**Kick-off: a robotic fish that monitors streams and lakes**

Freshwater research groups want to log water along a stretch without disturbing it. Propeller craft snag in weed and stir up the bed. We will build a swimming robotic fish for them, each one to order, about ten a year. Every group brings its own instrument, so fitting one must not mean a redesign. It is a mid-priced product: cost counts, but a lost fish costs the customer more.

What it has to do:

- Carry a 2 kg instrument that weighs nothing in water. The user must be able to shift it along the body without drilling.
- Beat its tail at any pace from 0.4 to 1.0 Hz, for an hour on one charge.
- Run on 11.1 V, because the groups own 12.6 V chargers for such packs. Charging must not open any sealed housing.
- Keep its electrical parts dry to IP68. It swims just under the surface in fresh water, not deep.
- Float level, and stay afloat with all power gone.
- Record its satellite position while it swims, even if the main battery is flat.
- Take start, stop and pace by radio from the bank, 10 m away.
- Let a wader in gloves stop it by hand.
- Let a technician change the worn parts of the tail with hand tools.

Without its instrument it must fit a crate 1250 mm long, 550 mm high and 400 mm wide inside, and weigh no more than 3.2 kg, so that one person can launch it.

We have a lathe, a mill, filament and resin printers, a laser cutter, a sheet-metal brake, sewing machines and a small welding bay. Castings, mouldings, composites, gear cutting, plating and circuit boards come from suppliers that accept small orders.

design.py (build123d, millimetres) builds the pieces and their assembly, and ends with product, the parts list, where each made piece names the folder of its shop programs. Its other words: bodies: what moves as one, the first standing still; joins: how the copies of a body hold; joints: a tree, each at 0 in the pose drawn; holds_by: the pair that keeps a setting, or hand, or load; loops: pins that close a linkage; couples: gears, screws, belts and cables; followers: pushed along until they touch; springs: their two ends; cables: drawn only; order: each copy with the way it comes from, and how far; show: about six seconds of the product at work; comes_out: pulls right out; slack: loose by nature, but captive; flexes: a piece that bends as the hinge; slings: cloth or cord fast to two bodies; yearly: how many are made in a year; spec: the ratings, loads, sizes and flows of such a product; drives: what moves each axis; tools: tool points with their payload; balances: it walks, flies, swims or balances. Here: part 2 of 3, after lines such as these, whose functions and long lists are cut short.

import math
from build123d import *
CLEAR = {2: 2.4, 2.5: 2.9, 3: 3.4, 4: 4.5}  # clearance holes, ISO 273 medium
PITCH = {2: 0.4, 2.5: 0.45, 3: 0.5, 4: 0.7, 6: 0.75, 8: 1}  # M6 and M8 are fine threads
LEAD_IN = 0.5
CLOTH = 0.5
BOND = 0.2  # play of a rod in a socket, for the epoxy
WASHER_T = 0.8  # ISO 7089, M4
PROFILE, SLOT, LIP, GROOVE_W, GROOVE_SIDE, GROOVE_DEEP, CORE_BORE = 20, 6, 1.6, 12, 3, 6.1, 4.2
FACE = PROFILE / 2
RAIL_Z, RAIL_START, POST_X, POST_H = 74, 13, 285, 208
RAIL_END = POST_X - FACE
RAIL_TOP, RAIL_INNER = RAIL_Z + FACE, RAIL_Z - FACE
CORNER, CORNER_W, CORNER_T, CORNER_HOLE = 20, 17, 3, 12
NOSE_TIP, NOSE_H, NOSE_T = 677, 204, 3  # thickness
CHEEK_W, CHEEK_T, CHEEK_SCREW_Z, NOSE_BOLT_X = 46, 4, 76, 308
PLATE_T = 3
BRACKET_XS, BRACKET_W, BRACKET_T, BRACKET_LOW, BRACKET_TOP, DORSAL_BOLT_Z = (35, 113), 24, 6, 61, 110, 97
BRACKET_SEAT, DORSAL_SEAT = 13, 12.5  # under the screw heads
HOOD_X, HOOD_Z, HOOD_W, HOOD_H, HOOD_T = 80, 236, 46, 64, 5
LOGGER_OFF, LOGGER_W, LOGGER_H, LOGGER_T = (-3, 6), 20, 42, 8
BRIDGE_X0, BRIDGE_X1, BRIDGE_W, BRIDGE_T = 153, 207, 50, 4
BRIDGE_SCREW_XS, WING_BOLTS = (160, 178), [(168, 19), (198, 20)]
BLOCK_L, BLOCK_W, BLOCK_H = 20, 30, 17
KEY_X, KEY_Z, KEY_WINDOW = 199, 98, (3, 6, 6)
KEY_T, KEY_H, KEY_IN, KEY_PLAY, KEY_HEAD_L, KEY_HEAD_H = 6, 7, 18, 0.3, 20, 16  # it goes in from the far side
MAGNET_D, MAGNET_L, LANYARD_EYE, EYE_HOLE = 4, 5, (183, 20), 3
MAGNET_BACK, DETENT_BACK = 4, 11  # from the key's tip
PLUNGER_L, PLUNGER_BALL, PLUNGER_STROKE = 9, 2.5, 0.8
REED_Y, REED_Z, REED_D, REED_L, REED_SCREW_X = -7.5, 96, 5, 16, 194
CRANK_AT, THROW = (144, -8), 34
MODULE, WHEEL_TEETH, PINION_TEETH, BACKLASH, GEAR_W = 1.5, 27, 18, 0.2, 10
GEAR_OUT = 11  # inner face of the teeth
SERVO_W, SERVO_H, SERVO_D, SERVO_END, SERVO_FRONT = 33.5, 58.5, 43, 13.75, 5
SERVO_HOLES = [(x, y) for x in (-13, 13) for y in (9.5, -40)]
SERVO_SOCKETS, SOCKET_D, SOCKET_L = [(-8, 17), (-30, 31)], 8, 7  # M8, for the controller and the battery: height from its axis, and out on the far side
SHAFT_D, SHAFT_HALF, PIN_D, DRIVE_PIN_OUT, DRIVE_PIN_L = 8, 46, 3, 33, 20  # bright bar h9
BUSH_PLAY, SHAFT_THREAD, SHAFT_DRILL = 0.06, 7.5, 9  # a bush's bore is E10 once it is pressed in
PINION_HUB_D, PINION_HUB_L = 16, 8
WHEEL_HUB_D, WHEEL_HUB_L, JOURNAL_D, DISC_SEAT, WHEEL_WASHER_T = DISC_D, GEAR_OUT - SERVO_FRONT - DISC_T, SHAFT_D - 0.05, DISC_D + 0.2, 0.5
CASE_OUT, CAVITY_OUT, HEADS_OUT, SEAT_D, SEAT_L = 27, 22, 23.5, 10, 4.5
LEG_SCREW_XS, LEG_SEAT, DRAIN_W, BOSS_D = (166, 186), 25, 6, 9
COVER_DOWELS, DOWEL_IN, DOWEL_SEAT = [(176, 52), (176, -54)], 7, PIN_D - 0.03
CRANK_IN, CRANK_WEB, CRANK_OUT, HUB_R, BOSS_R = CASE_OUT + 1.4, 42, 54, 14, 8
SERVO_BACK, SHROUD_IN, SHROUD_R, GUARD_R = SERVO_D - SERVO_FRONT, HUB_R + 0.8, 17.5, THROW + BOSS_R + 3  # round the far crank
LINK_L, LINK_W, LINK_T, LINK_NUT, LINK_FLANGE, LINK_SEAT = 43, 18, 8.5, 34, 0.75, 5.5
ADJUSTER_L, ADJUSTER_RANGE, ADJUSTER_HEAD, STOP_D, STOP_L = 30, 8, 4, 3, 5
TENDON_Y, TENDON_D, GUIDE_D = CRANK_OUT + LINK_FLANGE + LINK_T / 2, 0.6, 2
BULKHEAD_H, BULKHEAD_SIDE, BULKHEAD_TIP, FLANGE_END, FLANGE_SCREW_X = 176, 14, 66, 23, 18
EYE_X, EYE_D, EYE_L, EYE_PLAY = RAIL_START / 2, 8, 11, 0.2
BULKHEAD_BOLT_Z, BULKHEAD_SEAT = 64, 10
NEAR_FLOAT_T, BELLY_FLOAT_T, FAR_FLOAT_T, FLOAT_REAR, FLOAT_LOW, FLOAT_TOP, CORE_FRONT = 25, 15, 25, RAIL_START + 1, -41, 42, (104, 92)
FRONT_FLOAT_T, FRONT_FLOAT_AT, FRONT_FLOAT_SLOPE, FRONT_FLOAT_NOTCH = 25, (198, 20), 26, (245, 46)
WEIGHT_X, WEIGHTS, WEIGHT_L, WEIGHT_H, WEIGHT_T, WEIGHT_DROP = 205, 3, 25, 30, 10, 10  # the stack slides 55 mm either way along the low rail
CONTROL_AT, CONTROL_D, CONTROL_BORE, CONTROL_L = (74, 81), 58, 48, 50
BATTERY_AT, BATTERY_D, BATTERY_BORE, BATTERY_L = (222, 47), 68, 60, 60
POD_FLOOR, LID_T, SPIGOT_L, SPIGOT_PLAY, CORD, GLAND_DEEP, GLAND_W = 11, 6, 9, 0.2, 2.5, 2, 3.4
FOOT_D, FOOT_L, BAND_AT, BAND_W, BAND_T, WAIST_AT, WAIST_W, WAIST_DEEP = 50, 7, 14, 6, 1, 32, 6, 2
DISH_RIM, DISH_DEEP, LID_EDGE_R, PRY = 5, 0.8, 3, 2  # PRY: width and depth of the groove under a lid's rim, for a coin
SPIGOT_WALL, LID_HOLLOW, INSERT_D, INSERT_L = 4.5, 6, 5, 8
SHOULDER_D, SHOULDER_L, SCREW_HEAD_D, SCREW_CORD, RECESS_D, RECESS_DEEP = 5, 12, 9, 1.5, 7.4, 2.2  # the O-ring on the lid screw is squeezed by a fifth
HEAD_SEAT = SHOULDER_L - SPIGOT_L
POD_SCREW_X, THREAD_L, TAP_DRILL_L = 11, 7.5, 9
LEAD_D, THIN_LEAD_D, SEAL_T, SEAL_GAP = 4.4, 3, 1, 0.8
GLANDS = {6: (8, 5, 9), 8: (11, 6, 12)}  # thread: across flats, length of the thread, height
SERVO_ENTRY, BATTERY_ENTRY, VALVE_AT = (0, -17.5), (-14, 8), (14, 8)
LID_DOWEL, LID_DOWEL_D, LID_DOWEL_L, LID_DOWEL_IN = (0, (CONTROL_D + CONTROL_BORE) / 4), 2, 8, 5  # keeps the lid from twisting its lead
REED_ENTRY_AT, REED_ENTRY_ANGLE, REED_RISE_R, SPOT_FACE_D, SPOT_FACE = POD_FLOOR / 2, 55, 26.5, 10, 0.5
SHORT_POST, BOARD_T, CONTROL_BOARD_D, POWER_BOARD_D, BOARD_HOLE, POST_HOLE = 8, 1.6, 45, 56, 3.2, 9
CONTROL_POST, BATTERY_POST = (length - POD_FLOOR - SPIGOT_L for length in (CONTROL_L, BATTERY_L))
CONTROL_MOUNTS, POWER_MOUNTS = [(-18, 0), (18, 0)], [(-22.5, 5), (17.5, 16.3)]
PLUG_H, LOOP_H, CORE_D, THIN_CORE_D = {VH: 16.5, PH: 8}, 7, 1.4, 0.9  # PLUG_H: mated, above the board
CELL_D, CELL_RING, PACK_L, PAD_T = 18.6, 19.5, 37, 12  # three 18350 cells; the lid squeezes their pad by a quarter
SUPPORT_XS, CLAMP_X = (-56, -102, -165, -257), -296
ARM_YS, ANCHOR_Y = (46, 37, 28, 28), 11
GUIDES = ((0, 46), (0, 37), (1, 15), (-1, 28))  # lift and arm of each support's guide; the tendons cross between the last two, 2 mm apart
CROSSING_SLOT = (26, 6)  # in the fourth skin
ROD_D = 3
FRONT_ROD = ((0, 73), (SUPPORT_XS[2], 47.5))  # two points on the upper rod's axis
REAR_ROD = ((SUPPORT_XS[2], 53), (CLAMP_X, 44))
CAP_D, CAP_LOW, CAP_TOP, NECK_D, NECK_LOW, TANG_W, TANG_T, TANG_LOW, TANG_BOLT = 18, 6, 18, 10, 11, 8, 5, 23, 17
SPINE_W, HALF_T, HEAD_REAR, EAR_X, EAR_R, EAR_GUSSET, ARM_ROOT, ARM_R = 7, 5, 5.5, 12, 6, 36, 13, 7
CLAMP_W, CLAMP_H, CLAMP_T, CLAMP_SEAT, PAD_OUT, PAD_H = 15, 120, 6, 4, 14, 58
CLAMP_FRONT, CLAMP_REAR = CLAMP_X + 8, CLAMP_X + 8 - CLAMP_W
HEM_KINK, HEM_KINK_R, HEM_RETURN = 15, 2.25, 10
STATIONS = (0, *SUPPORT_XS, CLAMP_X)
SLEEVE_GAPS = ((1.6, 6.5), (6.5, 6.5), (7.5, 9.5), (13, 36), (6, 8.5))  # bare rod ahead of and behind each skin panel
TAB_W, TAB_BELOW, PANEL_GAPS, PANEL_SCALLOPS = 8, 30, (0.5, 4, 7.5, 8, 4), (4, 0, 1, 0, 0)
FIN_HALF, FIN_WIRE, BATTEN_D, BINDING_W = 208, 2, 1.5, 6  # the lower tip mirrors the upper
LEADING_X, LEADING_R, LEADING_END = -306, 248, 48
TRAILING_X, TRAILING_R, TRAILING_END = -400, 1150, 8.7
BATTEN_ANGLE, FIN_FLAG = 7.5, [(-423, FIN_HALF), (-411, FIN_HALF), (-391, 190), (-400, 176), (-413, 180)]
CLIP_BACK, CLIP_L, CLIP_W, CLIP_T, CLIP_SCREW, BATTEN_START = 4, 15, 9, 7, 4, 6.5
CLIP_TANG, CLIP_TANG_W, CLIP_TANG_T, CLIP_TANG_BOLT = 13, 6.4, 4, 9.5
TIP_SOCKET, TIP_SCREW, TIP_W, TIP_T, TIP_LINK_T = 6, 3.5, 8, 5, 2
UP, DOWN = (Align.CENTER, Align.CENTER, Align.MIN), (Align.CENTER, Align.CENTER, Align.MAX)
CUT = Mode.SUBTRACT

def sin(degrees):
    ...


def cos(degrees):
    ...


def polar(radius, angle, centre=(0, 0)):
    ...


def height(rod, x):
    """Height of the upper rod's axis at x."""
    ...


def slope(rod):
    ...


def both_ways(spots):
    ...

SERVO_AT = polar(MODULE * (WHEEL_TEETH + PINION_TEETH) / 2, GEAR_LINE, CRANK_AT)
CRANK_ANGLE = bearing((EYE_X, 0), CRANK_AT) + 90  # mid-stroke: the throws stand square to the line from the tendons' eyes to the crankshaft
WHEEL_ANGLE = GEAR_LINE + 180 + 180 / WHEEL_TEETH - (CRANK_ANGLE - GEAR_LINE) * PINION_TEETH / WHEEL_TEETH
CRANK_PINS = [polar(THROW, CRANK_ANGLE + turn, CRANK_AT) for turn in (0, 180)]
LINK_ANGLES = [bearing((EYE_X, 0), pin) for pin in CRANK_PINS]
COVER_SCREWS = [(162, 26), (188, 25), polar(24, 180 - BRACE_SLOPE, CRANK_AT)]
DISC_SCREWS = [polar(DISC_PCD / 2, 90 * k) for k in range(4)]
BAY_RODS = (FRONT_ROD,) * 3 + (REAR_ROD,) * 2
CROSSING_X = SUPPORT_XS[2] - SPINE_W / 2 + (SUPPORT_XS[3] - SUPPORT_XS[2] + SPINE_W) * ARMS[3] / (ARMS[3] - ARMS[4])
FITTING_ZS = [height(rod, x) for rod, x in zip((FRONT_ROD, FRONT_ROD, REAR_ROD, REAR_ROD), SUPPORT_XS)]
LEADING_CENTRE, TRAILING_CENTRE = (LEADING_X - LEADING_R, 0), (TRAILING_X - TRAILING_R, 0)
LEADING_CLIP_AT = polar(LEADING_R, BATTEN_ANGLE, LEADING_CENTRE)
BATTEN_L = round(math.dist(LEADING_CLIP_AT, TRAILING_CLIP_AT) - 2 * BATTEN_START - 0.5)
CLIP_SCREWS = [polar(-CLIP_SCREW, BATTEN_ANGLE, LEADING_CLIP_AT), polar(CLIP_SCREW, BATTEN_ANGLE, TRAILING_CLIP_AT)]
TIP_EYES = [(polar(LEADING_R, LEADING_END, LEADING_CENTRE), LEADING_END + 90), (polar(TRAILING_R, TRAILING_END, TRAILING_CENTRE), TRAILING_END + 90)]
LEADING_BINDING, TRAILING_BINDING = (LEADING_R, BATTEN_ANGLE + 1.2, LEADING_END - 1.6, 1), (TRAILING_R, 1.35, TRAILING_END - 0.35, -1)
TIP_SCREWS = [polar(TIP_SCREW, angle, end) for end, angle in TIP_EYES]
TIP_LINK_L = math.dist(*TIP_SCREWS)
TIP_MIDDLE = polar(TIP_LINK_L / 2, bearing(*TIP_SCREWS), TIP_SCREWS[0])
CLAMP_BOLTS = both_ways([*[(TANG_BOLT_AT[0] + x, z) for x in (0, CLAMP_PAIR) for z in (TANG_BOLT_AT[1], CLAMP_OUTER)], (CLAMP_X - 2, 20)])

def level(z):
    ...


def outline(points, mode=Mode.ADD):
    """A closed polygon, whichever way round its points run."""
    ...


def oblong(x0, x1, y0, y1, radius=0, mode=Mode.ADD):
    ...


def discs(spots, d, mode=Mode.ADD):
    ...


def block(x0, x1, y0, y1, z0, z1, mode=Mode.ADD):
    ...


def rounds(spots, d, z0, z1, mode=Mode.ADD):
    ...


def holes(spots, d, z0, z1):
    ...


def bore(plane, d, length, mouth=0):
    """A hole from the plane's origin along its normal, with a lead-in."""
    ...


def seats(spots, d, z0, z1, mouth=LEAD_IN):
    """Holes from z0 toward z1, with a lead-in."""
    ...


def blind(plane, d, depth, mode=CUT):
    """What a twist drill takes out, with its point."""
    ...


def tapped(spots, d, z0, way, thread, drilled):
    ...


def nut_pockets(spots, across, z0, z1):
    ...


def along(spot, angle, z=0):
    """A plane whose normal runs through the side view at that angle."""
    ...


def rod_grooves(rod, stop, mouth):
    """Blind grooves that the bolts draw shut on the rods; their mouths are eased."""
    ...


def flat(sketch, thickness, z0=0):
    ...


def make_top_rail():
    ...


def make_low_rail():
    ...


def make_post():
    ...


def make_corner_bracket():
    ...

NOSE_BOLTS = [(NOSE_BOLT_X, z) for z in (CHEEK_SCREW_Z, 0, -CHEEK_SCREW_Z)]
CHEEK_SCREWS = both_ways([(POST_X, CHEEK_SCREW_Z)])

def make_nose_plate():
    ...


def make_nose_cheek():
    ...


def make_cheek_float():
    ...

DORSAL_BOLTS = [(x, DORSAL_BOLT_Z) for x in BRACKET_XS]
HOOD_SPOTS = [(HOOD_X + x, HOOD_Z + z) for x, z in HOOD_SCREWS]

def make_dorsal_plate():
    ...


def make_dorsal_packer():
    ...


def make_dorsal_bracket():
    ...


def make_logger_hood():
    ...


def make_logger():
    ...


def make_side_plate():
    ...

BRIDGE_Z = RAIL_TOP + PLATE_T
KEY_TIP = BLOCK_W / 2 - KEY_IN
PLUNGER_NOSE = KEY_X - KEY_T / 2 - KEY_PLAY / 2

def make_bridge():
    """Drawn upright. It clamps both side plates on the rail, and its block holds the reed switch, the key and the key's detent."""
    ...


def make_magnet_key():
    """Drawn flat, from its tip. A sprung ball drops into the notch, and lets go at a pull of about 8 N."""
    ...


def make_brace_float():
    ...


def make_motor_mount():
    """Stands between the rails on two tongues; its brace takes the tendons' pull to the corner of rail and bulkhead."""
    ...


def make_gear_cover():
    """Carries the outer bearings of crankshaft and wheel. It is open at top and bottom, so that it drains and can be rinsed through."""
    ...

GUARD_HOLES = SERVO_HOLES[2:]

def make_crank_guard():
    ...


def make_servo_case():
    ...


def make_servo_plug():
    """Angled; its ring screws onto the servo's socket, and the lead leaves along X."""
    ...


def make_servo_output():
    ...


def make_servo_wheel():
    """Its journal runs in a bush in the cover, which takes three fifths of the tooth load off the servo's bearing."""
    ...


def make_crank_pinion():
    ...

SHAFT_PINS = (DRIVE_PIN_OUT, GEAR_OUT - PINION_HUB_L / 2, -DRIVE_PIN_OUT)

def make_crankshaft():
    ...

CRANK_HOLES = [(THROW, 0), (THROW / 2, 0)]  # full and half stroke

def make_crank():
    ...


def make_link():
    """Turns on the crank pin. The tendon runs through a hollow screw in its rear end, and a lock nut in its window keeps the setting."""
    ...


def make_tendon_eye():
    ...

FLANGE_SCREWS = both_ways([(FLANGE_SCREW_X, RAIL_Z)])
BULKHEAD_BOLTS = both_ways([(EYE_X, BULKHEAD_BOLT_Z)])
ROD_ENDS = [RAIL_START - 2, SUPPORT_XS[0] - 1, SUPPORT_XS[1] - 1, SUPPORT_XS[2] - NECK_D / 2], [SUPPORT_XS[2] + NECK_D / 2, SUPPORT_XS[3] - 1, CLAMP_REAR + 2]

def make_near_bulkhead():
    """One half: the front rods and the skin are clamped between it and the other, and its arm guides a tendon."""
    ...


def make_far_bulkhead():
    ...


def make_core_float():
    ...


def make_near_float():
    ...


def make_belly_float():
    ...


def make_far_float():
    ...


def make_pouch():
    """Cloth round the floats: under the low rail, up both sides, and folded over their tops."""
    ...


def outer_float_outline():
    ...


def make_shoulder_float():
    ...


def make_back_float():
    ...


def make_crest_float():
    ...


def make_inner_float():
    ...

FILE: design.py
def make_outer_float():
    return flat(outer_float_outline(), FRONT_FLOAT_T)


def make_trim_weight():
    with BuildPart() as weight:
        with BuildSketch():
            Rectangle(WEIGHT_L, WEIGHT_H)
            discs([(0, WEIGHT_DROP)], CLEAR[4], CUT)
        extrude(amount=WEIGHT_T)
    return weight.part


# ---- Pods


def pod_screws(at):
    return [(way * POD_SCREW_X, RAIL_Z - at[1]) for way in (-1, 1)]


def pod_inside(at, bore_d, length, mounts):
    seats([(0, 0)], bore_d, length, POD_FLOOR, 1)
    holes([(0, 0)], INSERT_D, POD_FLOOR - INSERT_L - 1, POD_FLOOR)
    tapped(mounts, 3, POD_FLOOR, -1, THREAD_L, TAP_DRILL_L)
    tapped(pod_screws(at), 3, 0, 1, THREAD_L, TAP_DRILL_L)


def make_control_pod():
    r = CONTROL_D / 2
    with BuildPart() as pod:
        with BuildSketch(Plane.XZ):
            outline([(0, 0), (FOOT_D / 2 - LEAD_IN, 0), (FOOT_D / 2, LEAD_IN), (FOOT_D / 2, FOOT_L), (r - 1, FOOT_L), (r, FOOT_L + 1), (r, CONTROL_L - LEAD_IN), (r - LEAD_IN, CONTROL_L), (0, CONTROL_L)])
            oblong(r - BAND_T, r, BAND_AT, BAND_AT + BAND_W, mode=CUT)
            oblong(r - WAIST_DEEP, r, WAIST_AT, WAIST_AT + WAIST_W, mode=CUT)
        revolve(axis=Axis.Z)
        pod_inside(CONTROL_AT, CONTROL_BORE, CONTROL_L, CONTROL_MOUNTS)
        blind(Plane((*LID_DOWEL, CONTROL_L), z_dir=(0, 0, -1)), LID_DOWEL_D + 0.1, LID_DOWEL_IN)
    return pod.part


REED_ENTRY = along(polar(BATTERY_D / 2, REED_ENTRY_ANGLE), REED_ENTRY_ANGLE + 180, REED_ENTRY_AT)
REED_RISE, REED_RISE_D = polar(REED_RISE_R, REED_ENTRY_ANGLE), 3
REED_THREAD, REED_DRILL = 5.5, 7.5


def make_battery_pod():
    with BuildPart() as pod:
        Cylinder(BATTERY_D / 2, BATTERY_L, align=UP)
        chamfer(pod.edges().filter_by(GeomType.CIRCLE), LEAD_IN)
        pod_inside(BATTERY_AT, BATTERY_BORE, BATTERY_L, POWER_MOUNTS)
        holes([BATTERY_ENTRY, VALVE_AT], 8, 0, POD_FLOOR)  # M8 x 1
        bore(REED_ENTRY, SPOT_FACE_D, SPOT_FACE)
        bore(REED_ENTRY, 6, REED_THREAD)  # M6 x 0.75
        blind(REED_ENTRY, 5.2, REED_DRILL)
        holes([REED_RISE], REED_RISE_D, REED_ENTRY_AT, POD_FLOOR)
    return pod.part


GLAND_AT = -SPIGOT_L / 2


def make_lid(d, bore_d, entry=None):
    """Both its seals are radial. The screw's shoulder seats on the pod's post, so that tightening it loads neither lid nor seal."""
    spigot, dish = (bore_d - SPIGOT_PLAY) / 2, LID_T - DISH_DEEP
    with BuildPart() as lid:
        with BuildSketch(Plane.XZ) as section:
            outline([(0, -SPIGOT_L), (spigot - LEAD_IN, -SPIGOT_L), (spigot, LEAD_IN - SPIGOT_L), (spigot, 0), (d / 2 - PRY, 0), (d / 2 - PRY, PRY), (d / 2, PRY), (d / 2, LID_T), (0, LID_T)])
            fillet(section.vertices().group_by(Axis.X)[-1].sort_by(Axis.Y)[-1], LID_EDGE_R)
            oblong(bore_d / 2 - GLAND_DEEP, d / 2, GLAND_AT - GLAND_W / 2, GLAND_AT + GLAND_W / 2, mode=CUT)
        revolve(axis=Axis.Z)
        holes([(0, 0)], bore_d - 2 * SPIGOT_WALL, -SPIGOT_L, LID_HOLLOW - SPIGOT_L)
        holes([(0, 0)], d - 2 * DISH_RIM, dish, LID_T)
        holes([(0, 0)], SCREW_HEAD_D + 0.5, HEAD_SEAT, LID_T)
        holes([(0, 0)], RECESS_D, HEAD_SEAT - RECESS_DEEP, LID_T)
        holes([(0, 0)], SHOULDER_D + 0.1, -SPIGOT_L, LID_T)
        if entry:
            tapped([entry], 6, dish, -1, GLANDS[6][1], GLANDS[6][1] + 1.5)  # M6 x 0.75
            holes([entry], THIN_LEAD_D + 0.2, -SPIGOT_L, LID_T)
            blind(Plane((*LID_DOWEL, 0)), LID_DOWEL_D + 0.2, LID_DOWEL_L - LID_DOWEL_IN + 0.3)
    return lid.part


def make_control_lid():
    return make_lid(CONTROL_D, CONTROL_BORE, SERVO_ENTRY)


def make_battery_lid():
    return make_lid(BATTERY_D, BATTERY_BORE)


def make_control_board():
    with BuildPart() as board:
        with BuildSketch():
            Circle(CONTROL_BOARD_D / 2)
            Circle(POST_HOLE / 2, mode=CUT)
            discs(CONTROL_MOUNTS, BOARD_HOLE, CUT)
        extrude(amount=BOARD_T)
    return board.part


def make_power_board():
    with BuildPart() as board:
        with BuildSketch() as plan:
            Circle(POWER_BOARD_D / 2)
            oblong(-POWER_BOARD_D, POWER_BOARD_D, -POWER_BOARD_D, 0, mode=CUT)  # the pack lies against this edge
            Circle(POST_HOLE / 2, mode=CUT)
            oblong(BATTERY_ENTRY[0] - 3.5, BATTERY_ENTRY[0] + 3.5, 0, BATTERY_ENTRY[1] + 3.5, mode=CUT)  # the power lead comes up here
            discs([polar(POWER_BOARD_D / 2, REED_ENTRY_ANGLE)], 7, CUT)  # and the stop switch's lead here
            fillet(plan.vertices(), 1)
            discs(POWER_MOUNTS, BOARD_HOLE, CUT)
        extrude(amount=BOARD_T)
    return board.part


def make_battery_pack():
    with BuildPart() as pack:
        with BuildSketch():
            with BuildLine():
                arc = CenterArc((0, 0), CELL_RING, 210, 120)
            SlotArc(arc, CELL_D)
        extrude(amount=PACK_L)
        fillet(pack.edges().group_by(Axis.Z)[-1], 1.5)
    return pack.part


def pack_pad_outline():
    with BuildSketch() as pad:
        Circle(BATTERY_BORE / 2 - SPIGOT_WALL - 0.5)
        Circle(CELL_RING - CELL_D / 2, mode=CUT)
    return pad.sketch


def make_pack_pad():
    return flat(pack_pad_outline(), PAD_T)


# ---- Tail


def make_fitting(rods):
    """Its cap is a bumper, its neck is bonded on the rod, and its tang lies between a support's halves. rods: drop and slope of each."""
    r = CAP_D / 2
    with BuildPart() as fitting:
        with BuildSketch():
            outline([(0, -NECK_LOW), (NECK_D / 2, -NECK_LOW), (NECK_D / 2, CAP_LOW - 1), (r - 1, CAP_LOW), (r, CAP_LOW + 1), (r, CAP_TOP - 6), (r - 1, CAP_TOP - 5), (r - 1, CAP_TOP - 4), (r, CAP_TOP - 3), (r, CAP_TOP - LEAD_IN), (r - LEAD_IN, CAP_TOP), (0, CAP_TOP)])
        revolve(axis=Axis.Y)
        block(-TANG_W / 2, TANG_W / 2, -TANG_LOW, -NECK_LOW, -TANG_T / 2, TANG_T / 2)
        chamfer(fitting.edges().group_by(Axis.Y)[0], LEAD_IN)
        holes([(0, -TANG_BOLT)], CLEAR[3], -TANG_T, TANG_T)
        for drop, angle in rods:
            bore(along(polar(-NECK_D, angle, (0, -drop)), angle), ROD_D + BOND, 2 * NECK_D)
    return fitting.part


FRONT_SOCKETS, REAR_SOCKETS = [(0, slope(FRONT_ROD))], [(0, slope(REAR_ROD))]
SPLICE_SOCKETS = [*REAR_SOCKETS, (REAR_ROD[0][1] - FRONT_ROD[1][1], slope(FRONT_ROD))]


def make_front_fitting():
    return make_fitting(FRONT_SOCKETS)


def make_splice_fitting():
    return make_fitting(SPLICE_SOCKETS)


def make_rear_fitting():
    return make_fitting(REAR_SOCKETS)


def support_bolts(n):
    return both_ways([(x, FITTING_ZS[n] - TANG_BOLT) for x in (0, EAR_X)])


def make_support(n):
    """One half of a support; the other is the same piece turned over. The ears pinch the skin, the arm guides a tendon."""
    rod, reach, (lift, arm), last = FITTING_ZS[n], ARM_YS[n], GUIDES[n], n == len(SUPPORT_XS) - 1
    inner = 0 if last else CLOTH / 2  # no skin lies between the last one's ears
    with BuildPart() as half:
        with BuildSketch(level(inner)):
            ear = (EAR_X, rod - TANG_BOLT)
            outline([(-SPINE_W / 2, 0), (SPINE_W / 2, 0), (SPINE_W / 2, rod - EAR_GUSSET), polar(EAR_R, -45, ear), (EAR_X, rod - NECK_LOW), (-HEAD_REAR, rod - NECK_LOW), (-HEAD_REAR, rod - TANG_LOW - 1), (-SPINE_W / 2, rod - TANG_LOW - 5)])
            discs([ear], 2 * EAR_R)
            mirror(about=Plane.XZ)
        extrude(amount=HALF_T - inner)
        with BuildSketch(Plane.YZ):
            outline([(-ARM_ROOT, HALF_T), (ARM_ROOT, HALF_T), (ARM_R, reach), (-ARM_R, reach)])
            discs([(0, reach)], 2 * ARM_R)
        extrude(amount=SPINE_W / 2, both=True)
        for way in (1, -1):
            if last:
                tab = way * (rod - TAB_BELOW)
                block(-HEAD_REAR, 0, tab - TAB_W / 2 - 0.5, tab + TAB_W / 2 + 0.5, 0, CLOTH / 2, CUT)
            block(-TANG_W / 2 - 0.2, TANG_W / 2 + 0.2, *sorted((way * rod, way * (rod - TANG_LOW - 0.3))), 0, TANG_T / 2, CUT)
            bore(along((-way * SPINE_W / 2, lift), 90 - 90 * way, arm), GUIDE_D, SPINE_W, 1)
        holes(support_bolts(n), CLEAR[3], 0, HALF_T)
    return half.part


def make_first_support():
    return make_support(0)


def make_second_support():
    return make_support(1)


def make_third_support():
    return make_support(2)


def make_fourth_support():
    return make_support(3)


def rod_stretch(bay):
    """Rear and front end of the rods in a bay."""
    front, rear = ROD_ENDS[bay // 3][bay % 3 : bay % 3 + 2]
    return (rear, height(BAY_RODS[bay], rear)), (front, height(BAY_RODS[bay], front))


def make_rod(bay):
    with BuildPart() as rod:
        Cylinder(ROD_D / 2, math.dist(*rod_stretch(bay)), rotation=(0, 90, 0), align=UP)
    return rod.part


def hem():
    """The sleeve round a rod: mean radius, its two straight runs, and how far its root lies below the rod's axis."""
    r = (ROD_D + 0.1 + CLOTH) / 2
    rise = (r * cos(HEM_KINK) - HEM_KINK_R * (1 - cos(HEM_KINK))) / sin(HEM_KINK)
    fall = (r * cos(HEM_RETURN) - CLOTH - 0.05) / sin(HEM_RETURN)
    return r, rise, fall, (r + HEM_KINK_R) * sin(HEM_KINK) + rise * cos(HEM_KINK)


def sleeve_ends(bay):
    """Where the upper sleeve's axis begins and ends, rear first."""
    ahead, behind = SLEEVE_GAPS[bay]
    return [(x, height(BAY_RODS[bay], x)) for x in (STATIONS[bay + 1] + behind, STATIONS[bay] - ahead)]


def sleeve_roots(bay):
    return [polar(hem()[3], slope(BAY_RODS[bay]) - 90, end) for end in sleeve_ends(bay)]


def panel_outline(bay):
    """The flat part of a skin panel, between its sleeves. Its tabs are pinched between the halves of the supports."""
    rear, front = sleeve_roots(bay)
    ahead = (RAIL_START / 2, *SUPPORT_XS)[bay]
    edge, tab = STATIONS[bay] - PANEL_GAPS[bay], (FRONT_ROD[0][1], *FITTING_ZS)[bay] - TAB_BELOW
    upper = [(min(edge, front[0]), tab + TAB_W / 2), (ahead - 0.5, tab + TAB_W / 2), (ahead - 0.5, tab - TAB_W / 2), (edge, tab - TAB_W / 2)]
    with BuildSketch() as panel:
        if PANEL_SCALLOPS[bay]:
            side = [(rear[0] + PANEL_SCALLOPS[bay], FITTING_ZS[bay] - EAR_GUSSET), (SUPPORT_XS[bay] + 7, FITTING_ZS[bay] - TANG_LOW), (SUPPORT_XS[bay] + 7, rear[1] - 2)]
        elif bay == 4:
            side = [(rear[0], 10), (CLAMP_X + 3, 10), (CLAMP_X + 3, 10 + TAB_W), (rear[0], 10 + TAB_W)]
        else:
            side = []
        half = [*side, rear, front, *upper]
        outline(half + [(x, -z) for x, z in half[::-1]])
        if bay < 3:
            discs([(SUPPORT_XS[bay] + x, z) for x, z in support_bolts(bay)[2:]], CLEAR[3], CUT)
        if bay == 3:
            with Locations((CROSSING_X, 0)):
                SlotOverall(*CROSSING_SLOT, mode=CUT)
    return panel.sketch


def make_skin_panel(bay):
    r, rise, fall, root = hem()
    rear, front = sleeve_ends(bay)

    def face_of_cloth(off):
        """Points along one face of the sleeve, from its root round the rod to its sewn edge."""
        kink = [polar(HEM_KINK_R - off, turn - 90, (-root, HEM_KINK_R)) for turn in (0, HEM_KINK / 2, HEM_KINK)]
        roll = [polar(r + off, turn) for turn in (90 + HEM_KINK, 0, -90 - HEM_RETURN)]
        return kink, roll, polar(fall, 180 - HEM_RETURN, roll[-1])

    with BuildPart() as panel:
        with BuildSketch(along(rear, slope(BAY_RODS[bay]))):
            with BuildLine():
                faces = [face_of_cloth(way * CLOTH / 2) for way in (1, -1)]
                for kink, roll, end in faces:
                    ThreePointArc(*kink)
                    Line(kink[-1], roll[0])
                    ThreePointArc(*roll)
                    Line(roll[-1], end)
                Line(faces[0][0][0], faces[1][0][0])
                Line(faces[0][2], faces[1][2])
            make_face()
        extrude(amount=math.dist(rear, front))
        mirror(about=Plane.XZ)
        extrude(panel_outline(bay), amount=CLOTH / 2, both=True)
    return panel.part


def make_first_skin():
    return make_skin_panel(0)


def make_second_skin():
    return make_skin_panel(1)


def make_third_skin():
    return make_skin_panel(2)


def make_fourth_skin():
    return make_skin_panel(3)


def make_fifth_skin():
    return make_skin_panel(4)


def make_fin_clamp():
    """One half of the fifth support. It clamps the rear rods and the fin's tangs; a tendon ends in a crimped stop behind its pad."""
    with BuildPart() as half:
        with BuildSketch(level(CLOTH / 2)):
            oblong(CLAMP_REAR, CLAMP_FRONT, -CLAMP_H / 2, CLAMP_H / 2, 2)
        extrude(amount=CLAMP_T - CLOTH / 2)
        with BuildSketch(level(CLAMP_T)) as pad:
            edge = [(CLAMP_FRONT - 3, 6), (CLAMP_FRONT, 14), (CLAMP_FRONT, 21), (CLAMP_FRONT - 7, PAD_H / 2), (CLAMP_REAR, PAD_H / 2)]
            outline(edge + [(x, -z) for x, z in edge[::-1]])
            fillet(pad.vertices(), 3)
        extrude(amount=PAD_OUT - CLAMP_T)
        rod_grooves(REAR_ROD, ROD_ENDS[1][-1], CLAMP_FRONT)
        for way in (1, -1):
            with Locations(Pos(LEADING_CLIP_AT[0], way * LEADING_CLIP_AT[1]) * Rot(0, 0, way * BATTEN_ANGLE)):
                Box(CLIP_TANG + 0.3, CLIP_TANG_W + 0.4, CLIP_TANG_T, align=(Align.MIN, Align.CENTER, Align.CENTER), mode=CUT)
        holes(CLAMP_BOLTS, CLEAR[2.5], 0, PAD_OUT)
        nut_pockets(CLAMP_BOLTS, 5.2, CLAMP_SEAT, PAD_OUT)
        bore(along((CLAMP_FRONT - 3, 0), 180, ANCHOR_Y), GUIDE_D, CLAMP_W, LEAD_IN)
    return half.part


# ---- Fin


def make_fin_wire(radius, end):
    with BuildPart() as wire:
        with BuildSketch(along(polar(radius, -end), 90 - end)):
            Circle(FIN_WIRE / 2)
        revolve(axis=Axis.Z, revolution_arc=2 * end)
    return wire.part


def make_leading_wire():
    return make_fin_wire(LEADING_R, LEADING_END)


def make_trailing_wire():
    return make_fin_wire(TRAILING_R, TRAILING_END)


def make_batten():
    with BuildPart() as batten:
        Cylinder(BATTEN_D / 2, BATTEN_L, rotation=(0, 90, 0), align=UP)
    return batten.part


def fin_cloth_outline():
    with BuildSketch() as cloth:
        discs([LEADING_CENTRE], 2 * LEADING_R - FIN_WIRE)
        discs([TRAILING_CENTRE], 2 * TRAILING_R + FIN_WIRE, CUT)
        oblong(2 * TRAILING_X, 0, -TIP_MIDDLE[1] - 6, TIP_MIDDLE[1] + 6, mode=Mode.INTERSECT)
        for way in (1, -1):
            outline([(x, way * z) for x, z in FIN_FLAG])
            for (x, z), angle in TIP_EYES:
                with Locations(Pos(x, way * z) * Rot(0, 0, way * angle)):
                    oblong(-TIP_SOCKET - 0.5, TIP_SCREW + TIP_W / 2 + 0.5, -TIP_W / 2 - 0.5, TIP_W / 2 + 0.5, 1, CUT)
        discs(both_ways([*CLIP_SCREWS, TIP_MIDDLE]), CLEAR[2], CUT)
    return cloth.sketch


def make_fin_cloth():
    return flat(fin_cloth_outline(), CLOTH)


def make_binding(radius, start, end, inward):
    """Bias tape folded round an edge wire and sewn through the cloth; start and end are angles on the wire's arc."""
    with BuildPart() as tape:
        with BuildSketch(along(polar(radius, start), start + 90)):
            Circle(FIN_WIRE / 2 + CLOTH)
            oblong(*sorted((0, inward * BINDING_W)), -1.5 * CLOTH, 1.5 * CLOTH)
            Circle(FIN_WIRE / 2, mode=CUT)
            oblong(*sorted((0, inward * BINDING_W)), -CLOTH / 2, CLOTH / 2, mode=CUT)
        revolve(axis=Axis.Z, revolution_arc=end - start)
    return tape.part


def make_leading_binding():
    return make_binding(*LEADING_BINDING)


def make_trailing_binding():
    return make_binding(*TRAILING_BINDING)


def make_clip(tang):
    """A fork that is bonded over an edge wire; its screw goes through the cloth, and draws it shut on the ends of two battens."""
    with BuildPart() as clip:
        with BuildSketch():
            oblong(-CLIP_BACK, CLIP_L, -CLIP_W / 2, CLIP_W / 2, 2)
        extrude(amount=CLIP_T / 2, both=True)
        if tang:
            block(-CLIP_TANG, -CLIP_BACK, -CLIP_TANG_W / 2, CLIP_TANG_W / 2, -CLIP_TANG_T / 2, CLIP_TANG_T / 2)
            holes([(-CLIP_TANG_BOLT, 0)], CLEAR[2.5], -CLIP_T, CLIP_T)
        floor = 0 if tang else -0.7  # the trailing wire crosses its clip at a slant
        block(floor, CLIP_L, -CLIP_W, CLIP_W, -(FIN_WIRE + BOND) / 2, (FIN_WIRE + BOND) / 2, CUT)
        bore(along((floor, -CLIP_W), 90), FIN_WIRE + BOND, 2 * CLIP_W)
        for way in (1, -1):
            bore(along((BATTEN_START, 0), 0, way * (CLOTH + BATTEN_D) / 2), BATTEN_D + 0.05, CLIP_L)
        holes([(CLIP_SCREW, 0)], CLEAR[2], -CLIP_T, CLIP_T)
    return clip.part


def make_leading_clip():
    return make_clip(True)


def make_trailing_clip():
    return make_clip(False)


def make_tip_eye():
    with BuildPart() as eye:
        with BuildSketch():
            oblong(-TIP_SOCKET, TIP_SCREW + TIP_W / 2, -TIP_W / 2, TIP_W / 2, 3)
        extrude(amount=TIP_T / 2, both=True)
        bore(along((-TIP_SOCKET, 0), 0), FIN_WIRE + BOND, TIP_SOCKET + 0.1, 0.3)
        holes([(TIP_SCREW, 0)], CLEAR[2], -TIP_T, TIP_T)
    return eye.part


def make_tip_link():
    with BuildPart() as link:
        with BuildSketch(level(TIP_T / 2)):
            SlotCenterToCenter(TIP_LINK_L, TIP_W)
        extrude(amount=TIP_LINK_T)
        rounds([(0, 0)], TIP_W - 1, CLOTH / 2, TIP_T / 2)
        holes([(way * TIP_LINK_L / 2, 0) for way in (-1, 0, 1)], CLEAR[2], 0, TIP_T + TIP_LINK_T)
    return link.part


# ---- Standard parts

HEADS = {  # diameter, height, key
    "ISO4762": {2.5: (4.5, 2.5, 2), 3: (5.5, 3, 2.5), 4: (7, 4, 3)},
    "ISO7380": {2.5: (4.7, 1.4, 1.5), 3: (5.7, 1.65, 2), 4: (7.6, 2.2, 2.5)},
    "ISO7045": {2: (4, 1.6, 0)},
}
NUTS = {2: (4, 1.6, 2.2), 2.5: (5, 2, 2.75), 3: (5.5, 2.4, 4), 4: (7, 3.2, 5)}  # across flats, height of the hexagon, height with the nylon ring


def make_screw(standard, d, length):
    across, high, key = HEADS[standard][d]
    tip = 0.12 * d
    with BuildPart() as screw:
        with BuildSketch(Plane.XZ):
            with BuildLine():
                Polyline((0, high), (0, -length), (d / 2 - tip, -length), (d / 2, tip - length), (d / 2, 0), (across / 2, 0))
                if standard == "ISO4762":
                    Polyline((across / 2, 0), (across / 2, 0.9 * high), (across / 2 - 0.1 * high, high), (0, high))
                else:
                    rim, crown = (0.15 * high, 0.21 * across) if key else (0.45 * high, 0.3 * across)
                    Line((across / 2, 0), (across / 2, rim))
                    SagittaArc((across / 2, rim), (crown, high), -0.1 * high)
                    Line((crown, high), (0, high))
            make_face()
        revolve(axis=Axis.Z)
        with BuildSketch(level(high)):
            if key:
                RegularPolygon(key / 2, 6, major_radius=False)
            else:
                Rectangle(d, 0.25 * d)
                Rectangle(0.25 * d, d)
        extrude(amount=-0.55 * high, mode=CUT)
    return screw.part


def make_nut(d):
    across, high, ring = NUTS[d]
    with BuildPart() as nut:
        Cylinder(0.58 * across, high, align=UP)
        chamfer(nut.edges().filter_by(GeomType.CIRCLE), 0.06 * across)
        with BuildSketch():
            RegularPolygon(across / 2, 6, major_radius=False, rotation=30)
        extrude(amount=high, mode=Mode.INTERSECT)
        rounds([(0, 0)], 0.94 * across, high, ring)
        chamfer(nut.edges().group_by(Axis.Z)[-1], 0.07 * across)
        holes([(0, 0)], d, 0, 2 * high)
    return nut.part


def make_hammer_nut(d):
    """For a 20 mm profile with slot 6; its shoulders bear under the lips at z = 0."""
    length, width, thick, bevel, rib = 10, 5.8, 3.1, 1, 1.3
    with BuildPart() as nut:
        with BuildSketch(Plane.YZ):
            outline([(-length / 2, 0), (-length / 2, bevel - thick), (bevel - length / 2, -thick), (length / 2 - bevel, -thick), (length / 2, bevel - thick), (length / 2, 0)])
        extrude(amount=width / 2, both=True)
        with BuildSketch() as neck:
            Rectangle(width, width)
            fillet([v for v in neck.vertices() if v.X * v.Y > 0], width * 0.45)
        extrude(amount=rib)
        holes([(0, 0)], d, -thick, rib)
    return nut.part


def make_ring(inside, outside, z0, z1):
    with BuildPart() as ring:
        rounds([(0, 0)], outside, z0, z1)
        holes([(0, 0)], inside, z0, z1)
    return ring.part


def make_pin(d, length):
    with BuildPart() as pin:
        Cylinder(d / 2, length, align=UP)
        chamfer(pin.edges().filter_by(GeomType.CIRCLE), 0.1 * d)
    return pin.part


def make_spring_pin(length):
    wall, slot, over = 0.6, 0.36, 0.04  # ISO 8752: 3.4 across when free, so it still presses outward as fitted
    with BuildPart() as pin:
        Cylinder((PIN_D + over) / 2, length, align=DOWN)
        chamfer(pin.edges().filter_by(GeomType.CIRCLE), 0.6, wall / 2)
        holes([(0, 0)], PIN_D - 2 * wall, -length, 0)
        block(-slot / 2, slot / 2, -PIN_D, 0, -length, 0, CUT)
    return pin.part


def make_bush(inside, outside, length, flange, thick):
    with BuildPart() as bush:
        rounds([(0, 0)], outside, thick - length, 0)
        chamfer(bush.edges().group_by(Axis.Z)[0], 0.3)
        rounds([(0, 0)], flange, 0, thick)
        holes([(0, 0)], inside + BUSH_PLAY, -length, thick)
    return bush.part


def make_shoulder_screw(d, length, thread_d, thread_l, head_d):
    neck, head = 3 * PITCH[thread_d], d - 1
    with BuildPart() as screw:
        rounds([(0, 0)], head_d, length, length + head)
        chamfer(screw.edges().group_by(Axis.Z)[-1], 0.3)
        rounds([(0, 0)], d - 0.02, 0, length)  # h8
        rounds([(0, 0)], 0.75 * thread_d, -neck, 0)
        rounds([(0, 0)], thread_d, -thread_l, -neck)
        nut_pockets([(0, 0)], d / 2, length + head / 2, length + head)
    return screw.part


def hexagon(across, z0, z1):
    with BuildPart() as prism:
        rounds([(0, 0)], 1.18 * across, z0, z1)
        chamfer(prism.edges().filter_by(GeomType.CIRCLE), 0.08 * across)
        with BuildSketch(level(z0)):
            RegularPolygon(across / 2, 6, major_radius=False, rotation=30)
        extrude(amount=z1 - z0, mode=Mode.INTERSECT)
    return prism.part


def make_standoff(d, length):
    stud, undercut = 2 * d, 1.5 * PITCH[d]
    with BuildPart() as standoff:
        add(hexagon(NUTS[d][0], 0, length))
        holes([(0, 0)], d, length - min(3 * d, length - 2), length)
        rounds([(0, 0)], d - 1.3 * PITCH[d], -undercut, 0)
        rounds([(0, 0)], d, -stud, -undercut)
        chamfer(standoff.edges().group_by(Axis.Z)[0], 0.6 * PITCH[d])
    return standoff.part


def make_gland(d, lead_d):
    """Body and dome nut, which squeezes a rubber sleeve on the lead."""
    across, stud, high = GLANDS[d]
    with BuildPart() as gland:
        rounds([(0, 0)], across - 1, 0, high)
        fillet(gland.edges().group_by(Axis.Z)[-1], 1.5)
        add([hexagon(across, 0, 0.25 * high), hexagon(across, 0.35 * high, 0.7 * high)])
        rounds([(0, 0)], across, 0, 0.1 * high)
        rounds([(0, 0)], d, -stud, 0)
        holes([(0, 0)], lead_d, -stud, high)
    return gland.part


def make_relief_valve():
    across, stud, _ = GLANDS[8]
    with BuildPart() as valve:
        add(hexagon(across, 0, 4))
        rounds([(0, 0)], across, 0, 1)
        rounds([(0, 0)], across - 1, 4, 10)
        rounds([(0, 0)], 8, -stud, 0)
        holes([(0, 0)], 4, -stud, 0)
        holes([(0, 0)], 6, 8, 10)
    return valve.part


def make_adjuster():
    with BuildPart() as adjuster:
        rounds([(0, 0)], 8, 0, ADJUSTER_HEAD)
        chamfer(adjuster.edges().filter_by(GeomType.CIRCLE), 0.4)
        rounds([(0, 0)], 4, -ADJUSTER_L, 0)
        seats([(0, 0)], 1.5, ADJUSTER_HEAD, -ADJUSTER_L)
    return adjuster.part


def make_set_screw(d, length):
    with BuildPart() as screw:
        Cylinder(d / 2, length, align=DOWN)
        chamfer(screw.edges().group_by(Axis.Z)[0], 0.12 * d)
        nut_pockets([(0, 0)], d / 2, -0.65 * d, 0)
    return screw.part


def make_plunger_body():
    with BuildPart() as body:
        Cylinder(2, PLUNGER_L, align=DOWN)
        chamfer(body.edges().filter_by(GeomType.CIRCLE), 0.3)
        holes([(0, 0)], PLUNGER_BALL - 0.03, -0.15, 0)
        holes([(0, 0)], PLUNGER_BALL + 0.1, -0.6 * PLUNGER_L, -0.15)
        block(-2, 2, -0.3, 0.3, -PLUNGER_L, 0.7 - PLUNGER_L, CUT)
    return body.part

def make_plunger_ball():
    with BuildPart() as ball:
        with Locations((0, 0, PLUNGER_STROKE - PLUNGER_BALL / 2)):
            Sphere(PLUNGER_BALL / 2)
    return ball.part


def make_o_ring(inside, cord=CORD):
    with BuildPart() as ring:
        Torus((inside + cord) / 2, cord / 2)
    return ring.part


# ---- Places

MID = FIN_HALF  # the centre line above the floor
TURNED = Pos(0, 0, MID) * Rot(180, 0, 0) * Pos(0, 0, -MID)  # half a turn about the centre line
INWARD = Rot(180, 0, 0)


def near(spot=(0, 0), out=0, turn=0):
    """On the near side: at that spot of the side view, so far out from the middle plane, with the piece's Z pointing outward."""
    return Pos(0, 0, MID) * Rot(90, 0, 0) * Pos(*spot, out) * Rot(0, 0, turn)


def far(spot=(0, 0), out=0, turn=0):
    return TURNED * near((spot[0], -spot[1]), out, -turn)


def upright(x=0, y=0, z=0):
    return Pos(x, y, MID + z)


def facing(spot, angle):
    """In the middle plane, with the piece's Z at that angle in the side view."""
    return near(spot, 0, angle) * Rot(0, 90, 0)


def twice(place):
    return [place, TURNED * place]


SIDES = (near, far)
IN_SLOT, BOARD_OUT = FACE - LIP, FACE + POD_FLOOR + SHORT_POST
BOARD_TOP = BOARD_OUT + BOARD_T
JACKET_END, PLUG_TOP = BOARD_TOP + 8, {pitch: BOARD_TOP + high for pitch, high in PLUG_H.items()}
PODS = [(CONTROL_AT, CONTROL_L), (BATTERY_AT, BATTERY_L)]
CORNERS = [(RAIL_END, RAIL_TOP), (RAIL_END, -RAIL_INNER)]
CORNER_SEATS = [facing((x - CORNER_HOLE, z), 90) for x, z in CORNERS] + [facing((x, z + CORNER_HOLE), 180) for x, z in CORNERS]
SUPPORT_BOLTS = [(x + a, b) for n, x in enumerate(SUPPORT_XS) for a, b in support_bolts(n)]
FIN_BOLTS = [(spot, CLIP_T / 2, CLIP_T / 2) for spot in both_ways(CLIP_SCREWS)] + [(spot, TIP_T / 2, TIP_T / 2 + TIP_LINK_T) for spot in both_ways(TIP_SCREWS)]
POST_TOPS = [near(at, FACE + length - SPIGOT_L) for at, length in PODS]
BOARD_SEATS = [near(at, FACE + POD_FLOOR) * Pos(spot) for at, mounts in ((CONTROL_AT, CONTROL_MOUNTS), (BATTERY_AT, POWER_MOUNTS)) for spot in mounts]
FLOOR_PORTS = [near(BATTERY_AT, FACE - SEAL_GAP) * Pos(spot) * INWARD for spot in (BATTERY_ENTRY, VALVE_AT)]
SERVO_PORT = near(CONTROL_AT, FACE + CONTROL_L + LID_T - DISH_DEEP + SEAL_GAP) * Pos(SERVO_ENTRY)
SWITCH_PORT = near(BATTERY_AT, FACE) * Location(REED_ENTRY) * Pos(0, 0, SPOT_FACE - SEAL_GAP) * INWARD * Rot(0, 0, 30)
SEAL_FACES = [(way * SEAL_T - SEAL_GAP) / 2 for way in (-1, 1)]
SOCKETS = [(SERVO_AT[0] + SERVO_W / 2, out, SERVO_AT[1] + z) for z, out in SERVO_SOCKETS]
KEY_PLACE = upright(KEY_X, KEY_TIP, KEY_Z) * Rot(90, 90, 0)
PLUNGER = upright(PLUNGER_NOSE, KEY_TIP + DETENT_BACK, KEY_Z) * Rot(0, 90, 0)
WHEEL_FACE = near(SERVO_AT, GEAR_OUT + GEAR_W, WHEEL_ANGLE)
CRANKS = [side(CRANK_AT, 0, CRANK_ANGLE + turn) for side, turn in zip(SIDES, (0, 180))]
LINKS = [side(pin, CRANK_OUT + LINK_FLANGE, angle) for side, pin, angle in zip(SIDES, CRANK_PINS, LINK_ANGLES)]
LINK_AXES = [place * Pos(0, 0, LINK_T / 2) * Rot(0, 90, 0) for place in LINKS]
ADJUSTER_SEAT = -LINK_L - ADJUSTER_RANGE
ADJUSTER_TIP = ADJUSTER_SEAT + ADJUSTER_L

if __name__ == "__main__":
    profile_nut, small_profile_nut, washer = make_hammer_nut(4), make_hammer_nut(3), make_ring(4.3, 9, 0, WASHER_T)
    corner_bracket, nose_cheek, packer, dorsal_bracket, side_plate = make_corner_bracket(), make_nose_cheek(), make_dorsal_packer(), make_dorsal_bracket(), make_side_plate()
    crank, link, tendon_eye, trim_weight = make_crank(), make_link(), make_tendon_eye(), make_trim_weight()
    tendon_stop = make_ring(TENDON_D, STOP_D, 0, STOP_L)
    rods = [make_rod(bay) for bay in range(5)]
    front_fitting, splice_fitting, rear_fitting, fin_clamp = make_front_fitting(), make_splice_fitting(), make_rear_fitting(), make_fin_clamp()
    leading_binding, trailing_binding, batten = make_leading_binding(), make_trailing_binding(), make_batten()
    leading_clip, trailing_clip, tip_eye, tip_link = make_leading_clip(), make_trailing_clip(), make_tip_eye(), make_tip_link()
    rod_places = [twice(near(rod_stretch(bay)[0], 0, slope(BAY_RODS[bay]))) for bay in range(5)]
    fitting_places = [twice(near(spot)) for spot in zip(SUPPORT_XS, FITTING_ZS)]

    def each(piece, places):
        return [place * piece for place in places]

    assembly = Compound(children=[
        near((RAIL_START, RAIL_Z)) * make_top_rail(),  # Top rail-1
        near((RAIL_START, -RAIL_Z)) * make_low_rail(),  # Low rail-1
        near((POST_X, -POST_H / 2), 0, 90) * make_post(),  # Post-1
        *each(corner_bracket, [near(spot) for spot in CORNERS]),  # Corner bracket
        *each(profile_nut, [seat * Pos(0, 0, -LIP) * Rot(0, 0, 90) for seat in CORNER_SEATS]),  # Corner nut
        *each(make_screw("ISO7380", 4, 8), [seat * Pos(0, 0, CORNER_T) for seat in CORNER_SEATS]),  # Corner screw
        near(out=-NOSE_T / 2) * make_nose_plate(),  # Nose plate-1
        *each(nose_cheek, twice(near())),  # Nose cheek
        *each(make_cheek_float(), twice(near(out=NOSE_T / 2))),  # Cheek float
        *each(profile_nut, [side(spot, IN_SLOT, 90) for side in SIDES for spot in CHEEK_SCREWS]),  # Cheek nut
        *each(washer, [side(spot, FACE + CHEEK_T) for side in SIDES for spot in CHEEK_SCREWS]),  # Cheek washer
        *each(make_screw("ISO7380", 4, 10), [side(spot, FACE + CHEEK_T + WASHER_T) for side in SIDES for spot in CHEEK_SCREWS]),  # Cheek screw
        *each(make_screw("ISO7380", 4, 35), [near(spot, FACE + CHEEK_T) for spot in NOSE_BOLTS]),  # Nose bolt
        *each(make_nut(4), [far(spot, FACE + CHEEK_T) for spot in NOSE_BOLTS]),  # Nose nut
        near(out=-PLATE_T / 2) * make_dorsal_plate(),  # Dorsal plate-1
        *each(packer, [near((x, 0), out) * Rot(0, turn, 0) * Pos(0, 0, -PLATE_T / 2) for out in (PLATE_T, -PLATE_T) for x, turn in zip(BRACKET_XS, (0, 180))]),  # Dorsal packer
        *each(dorsal_bracket, [side((x, 0), 0, turn) for side, turn in zip(SIDES, (0, 180)) for x in BRACKET_XS]),  # Dorsal bracket
        *each(small_profile_nut, [side((x, RAIL_Z), IN_SLOT) for side in SIDES for x in BRACKET_XS]),  # Bracket nut
        *each(make_screw("ISO4762", 3, 8), [side((x, RAIL_Z), BRACKET_SEAT) for side in SIDES for x in BRACKET_XS]),  # Bracket screw
        *each(make_screw("ISO4762", 3, 30), [near(spot, DORSAL_SEAT) for spot in DORSAL_BOLTS]),  # Dorsal bolt
        *each(make_nut(3), [far(spot, DORSAL_SEAT) for spot in DORSAL_BOLTS]),  # Dorsal nut
        near((HOOD_X, HOOD_Z), PLATE_T / 2) * make_logger_hood(),  # Logger hood-1
        near((HOOD_X, HOOD_Z), PLATE_T / 2) * Pos(LOGGER_OFF) * make_logger(),  # Position logger-1
        *each(make_ring(2, 3, -4, 0), [far(spot, -PLATE_T / 2) for spot in HOOD_SPOTS]),  # Hood insert
        *each(make_screw("ISO7045", 2, 6), [far(spot, PLATE_T / 2) for spot in HOOD_SPOTS]),  # Hood screw
        *each(side_plate, [upright(z=RAIL_TOP + PLATE_T) * INWARD, upright(z=RAIL_TOP)]),  # Side plate
        upright(z=BRIDGE_Z) * make_bridge(),  # Bridge-1
        *each(profile_nut, [upright(x, 0, RAIL_TOP - LIP) for x in BRIDGE_SCREW_XS]),  # Bridge nut
        *each(make_screw("ISO7380", 4, 12), [upright(x, 0, BRIDGE_Z + BRIDGE_T) for x in BRIDGE_SCREW_XS]),  # Bridge screw
        *each(make_screw("ISO7380", 3, 12), [upright(x, y, BRIDGE_Z + BRIDGE_T) for x, y in both_ways(WING_BOLTS)]),  # Plate bolt
        *each(make_nut(3), [upright(x, y, RAIL_TOP) * INWARD for x, y in both_ways(WING_BOLTS)]),  # Plate nut
        upright(BRIDGE_X1 - REED_L, REED_Y, REED_Z) * Rot(0, 90, 0) * make_pin(REED_D, REED_L),  # Reed switch-1
        near((REED_SCREW_X, REED_Z), BLOCK_W / 2) * make_ring(3, 4, -4, 0),  # Switch insert-1
        upright(BRIDGE_X1 - BLOCK_L, KEY_TIP + DETENT_BACK, KEY_Z) * Rot(0, -90, 0) * make_ring(4, 5, -8, 0),  # Plunger insert-1
        near((REED_SCREW_X, REED_Z), REED_D / 2 - REED_Y + 5) * make_set_screw(3, 5),  # Switch screw-1
        PLUNGER * make_plunger_body(),  # Plunger body-1
        PLUNGER * make_plunger_ball(),  # Plunger ball-1
        KEY_PLACE * make_magnet_key(),  # Magnet key-1
        KEY_PLACE * Pos(MAGNET_BACK, 0, KEY_T / 2 - MAGNET_L) * make_pin(MAGNET_D, MAGNET_L),  # Key magnet-1
        near() * make_motor_mount(),  # Motor mount-1
        near(out=-FACE) * make_brace_float(),  # Brace float-1
        near() * make_gear_cover(),  # Gear cover-1
        *each(make_ring(4, 5, -8, 0), [near(spot, FACE) for spot in COVER_SCREWS]),  # Mount insert
        *each(make_pin(PIN_D, 12), [near(spot, FACE - DOWEL_IN) for spot in COVER_DOWELS]),  # Cover dowel
        *each(make_screw("ISO7380", 4, 25), [near(spot, CASE_OUT) for spot in COVER_SCREWS]),  # Cover screw
        *each(profile_nut, [near((x, -RAIL_Z), IN_SLOT) for x in LEG_SCREW_XS]),  # Leg nut
        *each(make_screw("ISO7380", 4, 20), [near((x, -RAIL_Z), LEG_SEAT) for x in LEG_SCREW_XS]),  # Leg screw
        near(SERVO_AT, SERVO_FRONT) * make_servo_case(),  # Servo case-1
        near(SERVO_AT, SERVO_FRONT, WHEEL_ANGLE) * make_servo_output(),  # Servo output-1
        *each(make_screw("ISO4762", 2.5, 8), [near(SERVO_AT, FACE - 2.5) * Pos(spot) for spot in SERVO_HOLES]),  # Servo screw
        near(SERVO_AT, GEAR_OUT, WHEEL_ANGLE) * make_servo_wheel(),  # Servo wheel-1
        *each(make_ring(2.7, 6, 0, WHEEL_WASHER_T), [WHEEL_FACE * Pos(spot) for spot in DISC_SCREWS]),  # Wheel washer
        *each(make_screw("ISO7380", 2.5, 16), [WHEEL_FACE * Pos(*spot, WHEEL_WASHER_T) for spot in DISC_SCREWS]),  # Wheel screw
        *each(make_servo_plug(), [upright(*spot) * Rot(0, 90, 180) for spot in SOCKETS]),  # Servo plug
        near(out=-SERVO_BACK - PLATE_T) * make_crank_guard(),  # Crank guard-1
        *each(make_screw("ISO7380", 2.5, 8), [near(SERVO_AT, -SERVO_BACK - PLATE_T) * Pos(spot) * INWARD for spot in GUARD_HOLES]),  # Guard screw
        CRANKS[0] * make_crankshaft(),  # Crankshaft-1
        CRANKS[0] * Pos(0, 0, GEAR_OUT) * make_crank_pinion(),  # Crank pinion-1
        CRANKS[0] * Pos(PINION_HUB_D / 2, 0, SHAFT_PINS[1]) * Rot(0, 90, 0) * make_spring_pin(PINION_HUB_D),  # Pinion pin-1
        *each(make_bush(SHAFT_D, SEAT_D, SEAT_L + 1, 15, 1), [near(CRANK_AT, CASE_OUT), far(CRANK_AT, CASE_OUT), near(SERVO_AT, CASE_OUT)]),  # Shaft bush
        *each(make_spring_pin(DRIVE_PIN_L), [place * Pos(DRIVE_PIN_L / 2, 0, DRIVE_PIN_OUT) * Rot(0, 90, 0) for place in CRANKS]),  # Drive pin
        CRANKS[0] * crank,  # Near crank-1
        CRANKS[1] * crank,  # Far crank-1
        *each(make_screw("ISO4762", 4, 10), [place * Pos(0, 0, CRANK_OUT - 4) for place in CRANKS]),  # Crank screw
        *each(make_ring(3, 4, -8, 0), [place * Pos(*spot, CRANK_OUT) for place in CRANKS for spot in CRANK_HOLES]),  # Crank insert
        *each(make_shoulder_screw(4, 10, 3, 7, 7), [place * Pos(THROW, 0, CRANK_OUT) for place in CRANKS]),  # Crank pin
        *each(link, LINKS),  # Link
        *each(make_bush(4, LINK_SEAT, 6, 9.5, LINK_FLANGE), [place * INWARD for place in LINKS]),  # Link bush
        *each(make_nut(4), [axis * Pos(0, 0, -LINK_NUT) * Rot(0, 0, 90) for axis in LINK_AXES]),  # Tendon nut
        *each(make_adjuster(), [axis * Pos(0, 0, ADJUSTER_SEAT) * INWARD for axis in LINK_AXES]),  # Tendon screw
        *each(tendon_stop, [axis * Pos(0, 0, ADJUSTER_TIP) for axis in LINK_AXES]),  # Link stop
        *each(tendon_stop, [side((CLAMP_REAR, 0), ANCHOR_Y) * Rot(0, -90, 0) for side in SIDES]),  # Fin stop
        *each(tendon_eye, [side((EYE_X, 0), TENDON_Y, angle) for side, angle in zip(SIDES, LINK_ANGLES)]),  # Tendon eye
        near() * make_near_bulkhead(),  # Near bulkhead-1
        far() * make_far_bulkhead(),  # Far bulkhead-1
        *each(profile_nut, [side(spot, IN_SLOT) for side in SIDES for spot in FLANGE_SCREWS]),  # Flange nut
        *each(washer, [side(spot, BULKHEAD_SIDE) for side in SIDES for spot in FLANGE_SCREWS]),  # Flange washer
        *each(make_screw("ISO7380", 4, 10), [side(spot, BULKHEAD_SIDE + WASHER_T) for side in SIDES for spot in FLANGE_SCREWS]),  # Flange screw
        *each(make_screw("ISO4762", 3, 25), [near(spot, BULKHEAD_SEAT) for spot in BULKHEAD_BOLTS]),  # Bulkhead bolt
        *each(make_nut(3), [far(spot, BULKHEAD_SEAT) for spot in BULKHEAD_BOLTS]),  # Bulkhead nut
        near(out=-FACE) * make_core_float(),  # Core float-1
        near(out=FACE) * make_near_float(),  # Near float-1
        near(out=FACE + NEAR_FLOAT_T) * make_belly_float(),  # Belly float-1
        near(out=-FACE - FAR_FLOAT_T) * make_far_float(),  # Far float-1
        near() * make_pouch(),  # Pouch-1
        near(out=FACE - FRONT_FLOAT_T) * make_inner_float(),  # Inner float-1
        near(out=FACE - 2 * FRONT_FLOAT_T) * make_outer_float(),  # Outer float-1
        near(out=-FACE - FRONT_FLOAT_T) * make_shoulder_float(),  # Shoulder float-1
        *each(make_back_float(), [near(out=-FACE - n * FRONT_FLOAT_T) for n in (1, 2)]),  # Back float
        *each(make_crest_float(), [near(out=out) for out in (PLATE_T / 2, -PLATE_T / 2 - FRONT_FLOAT_T)]),  # Crest float
        *each(trim_weight, [far((WEIGHT_X, -RAIL_Z - WEIGHT_DROP), FACE + n * WEIGHT_T, 180) for n in range(WEIGHTS)]),  # Trim weight
        far((WEIGHT_X, -RAIL_Z), IN_SLOT) * profile_nut,  # Weight nut-1
        far((WEIGHT_X, -RAIL_Z), FACE + WEIGHTS * WEIGHT_T) * washer,  # Weight washer-1
        far((WEIGHT_X, -RAIL_Z), FACE + WEIGHTS * WEIGHT_T + WASHER_T) * make_screw("ISO7380", 4, 35),  # Weight screw-1
        near(CONTROL_AT, FACE) * make_control_pod(),  # Control pod-1
        near(CONTROL_AT, FACE + CONTROL_L) * make_control_lid(),  # Control lid-1
        near(CONTROL_AT, FACE + CONTROL_L - LID_DOWEL_IN) * Pos(LID_DOWEL) * make_pin(LID_DOWEL_D, LID_DOWEL_L),  # Lid dowel-1
        near(CONTROL_AT, FACE + CONTROL_L + GLAND_AT) * make_o_ring(CONTROL_BORE - 2 * GLAND_DEEP),  # Control O-ring-1
        near(CONTROL_AT, FACE + BAND_AT) * make_ring(CONTROL_D - 2 * BAND_T, CONTROL_D, 0, BAND_W),  # Pod band-1
        near(CONTROL_AT, BOARD_OUT) * make_control_board(),  # Control board-1
        near(CONTROL_AT, FACE + POD_FLOOR) * make_standoff(4, CONTROL_POST),  # Control standoff-1
        near(BATTERY_AT, FACE) * make_battery_pod(),  # Battery pod-1
        near(BATTERY_AT, FACE + BATTERY_L) * make_battery_lid(),  # Battery lid-1
        near(BATTERY_AT, FACE + BATTERY_L + GLAND_AT) * make_o_ring(BATTERY_BORE - 2 * GLAND_DEEP),  # Battery O-ring-1
        near(BATTERY_AT, FACE + POD_FLOOR) * make_battery_pack(),  # Battery pack-1
        near(BATTERY_AT, FACE + BATTERY_L - SPIGOT_L + LID_HOLLOW - PAD_T) * make_pack_pad(),  # Pack pad-1
        near(BATTERY_AT, BOARD_OUT) * make_power_board(),  # Power board-1
        near(BATTERY_AT, FACE + POD_FLOOR) * make_standoff(4, BATTERY_POST),  # Battery standoff-1
        *each(make_ring(4, INSERT_D, -INSERT_L, 0), [near(at, FACE + POD_FLOOR) for at, _ in PODS]),  # Pod insert
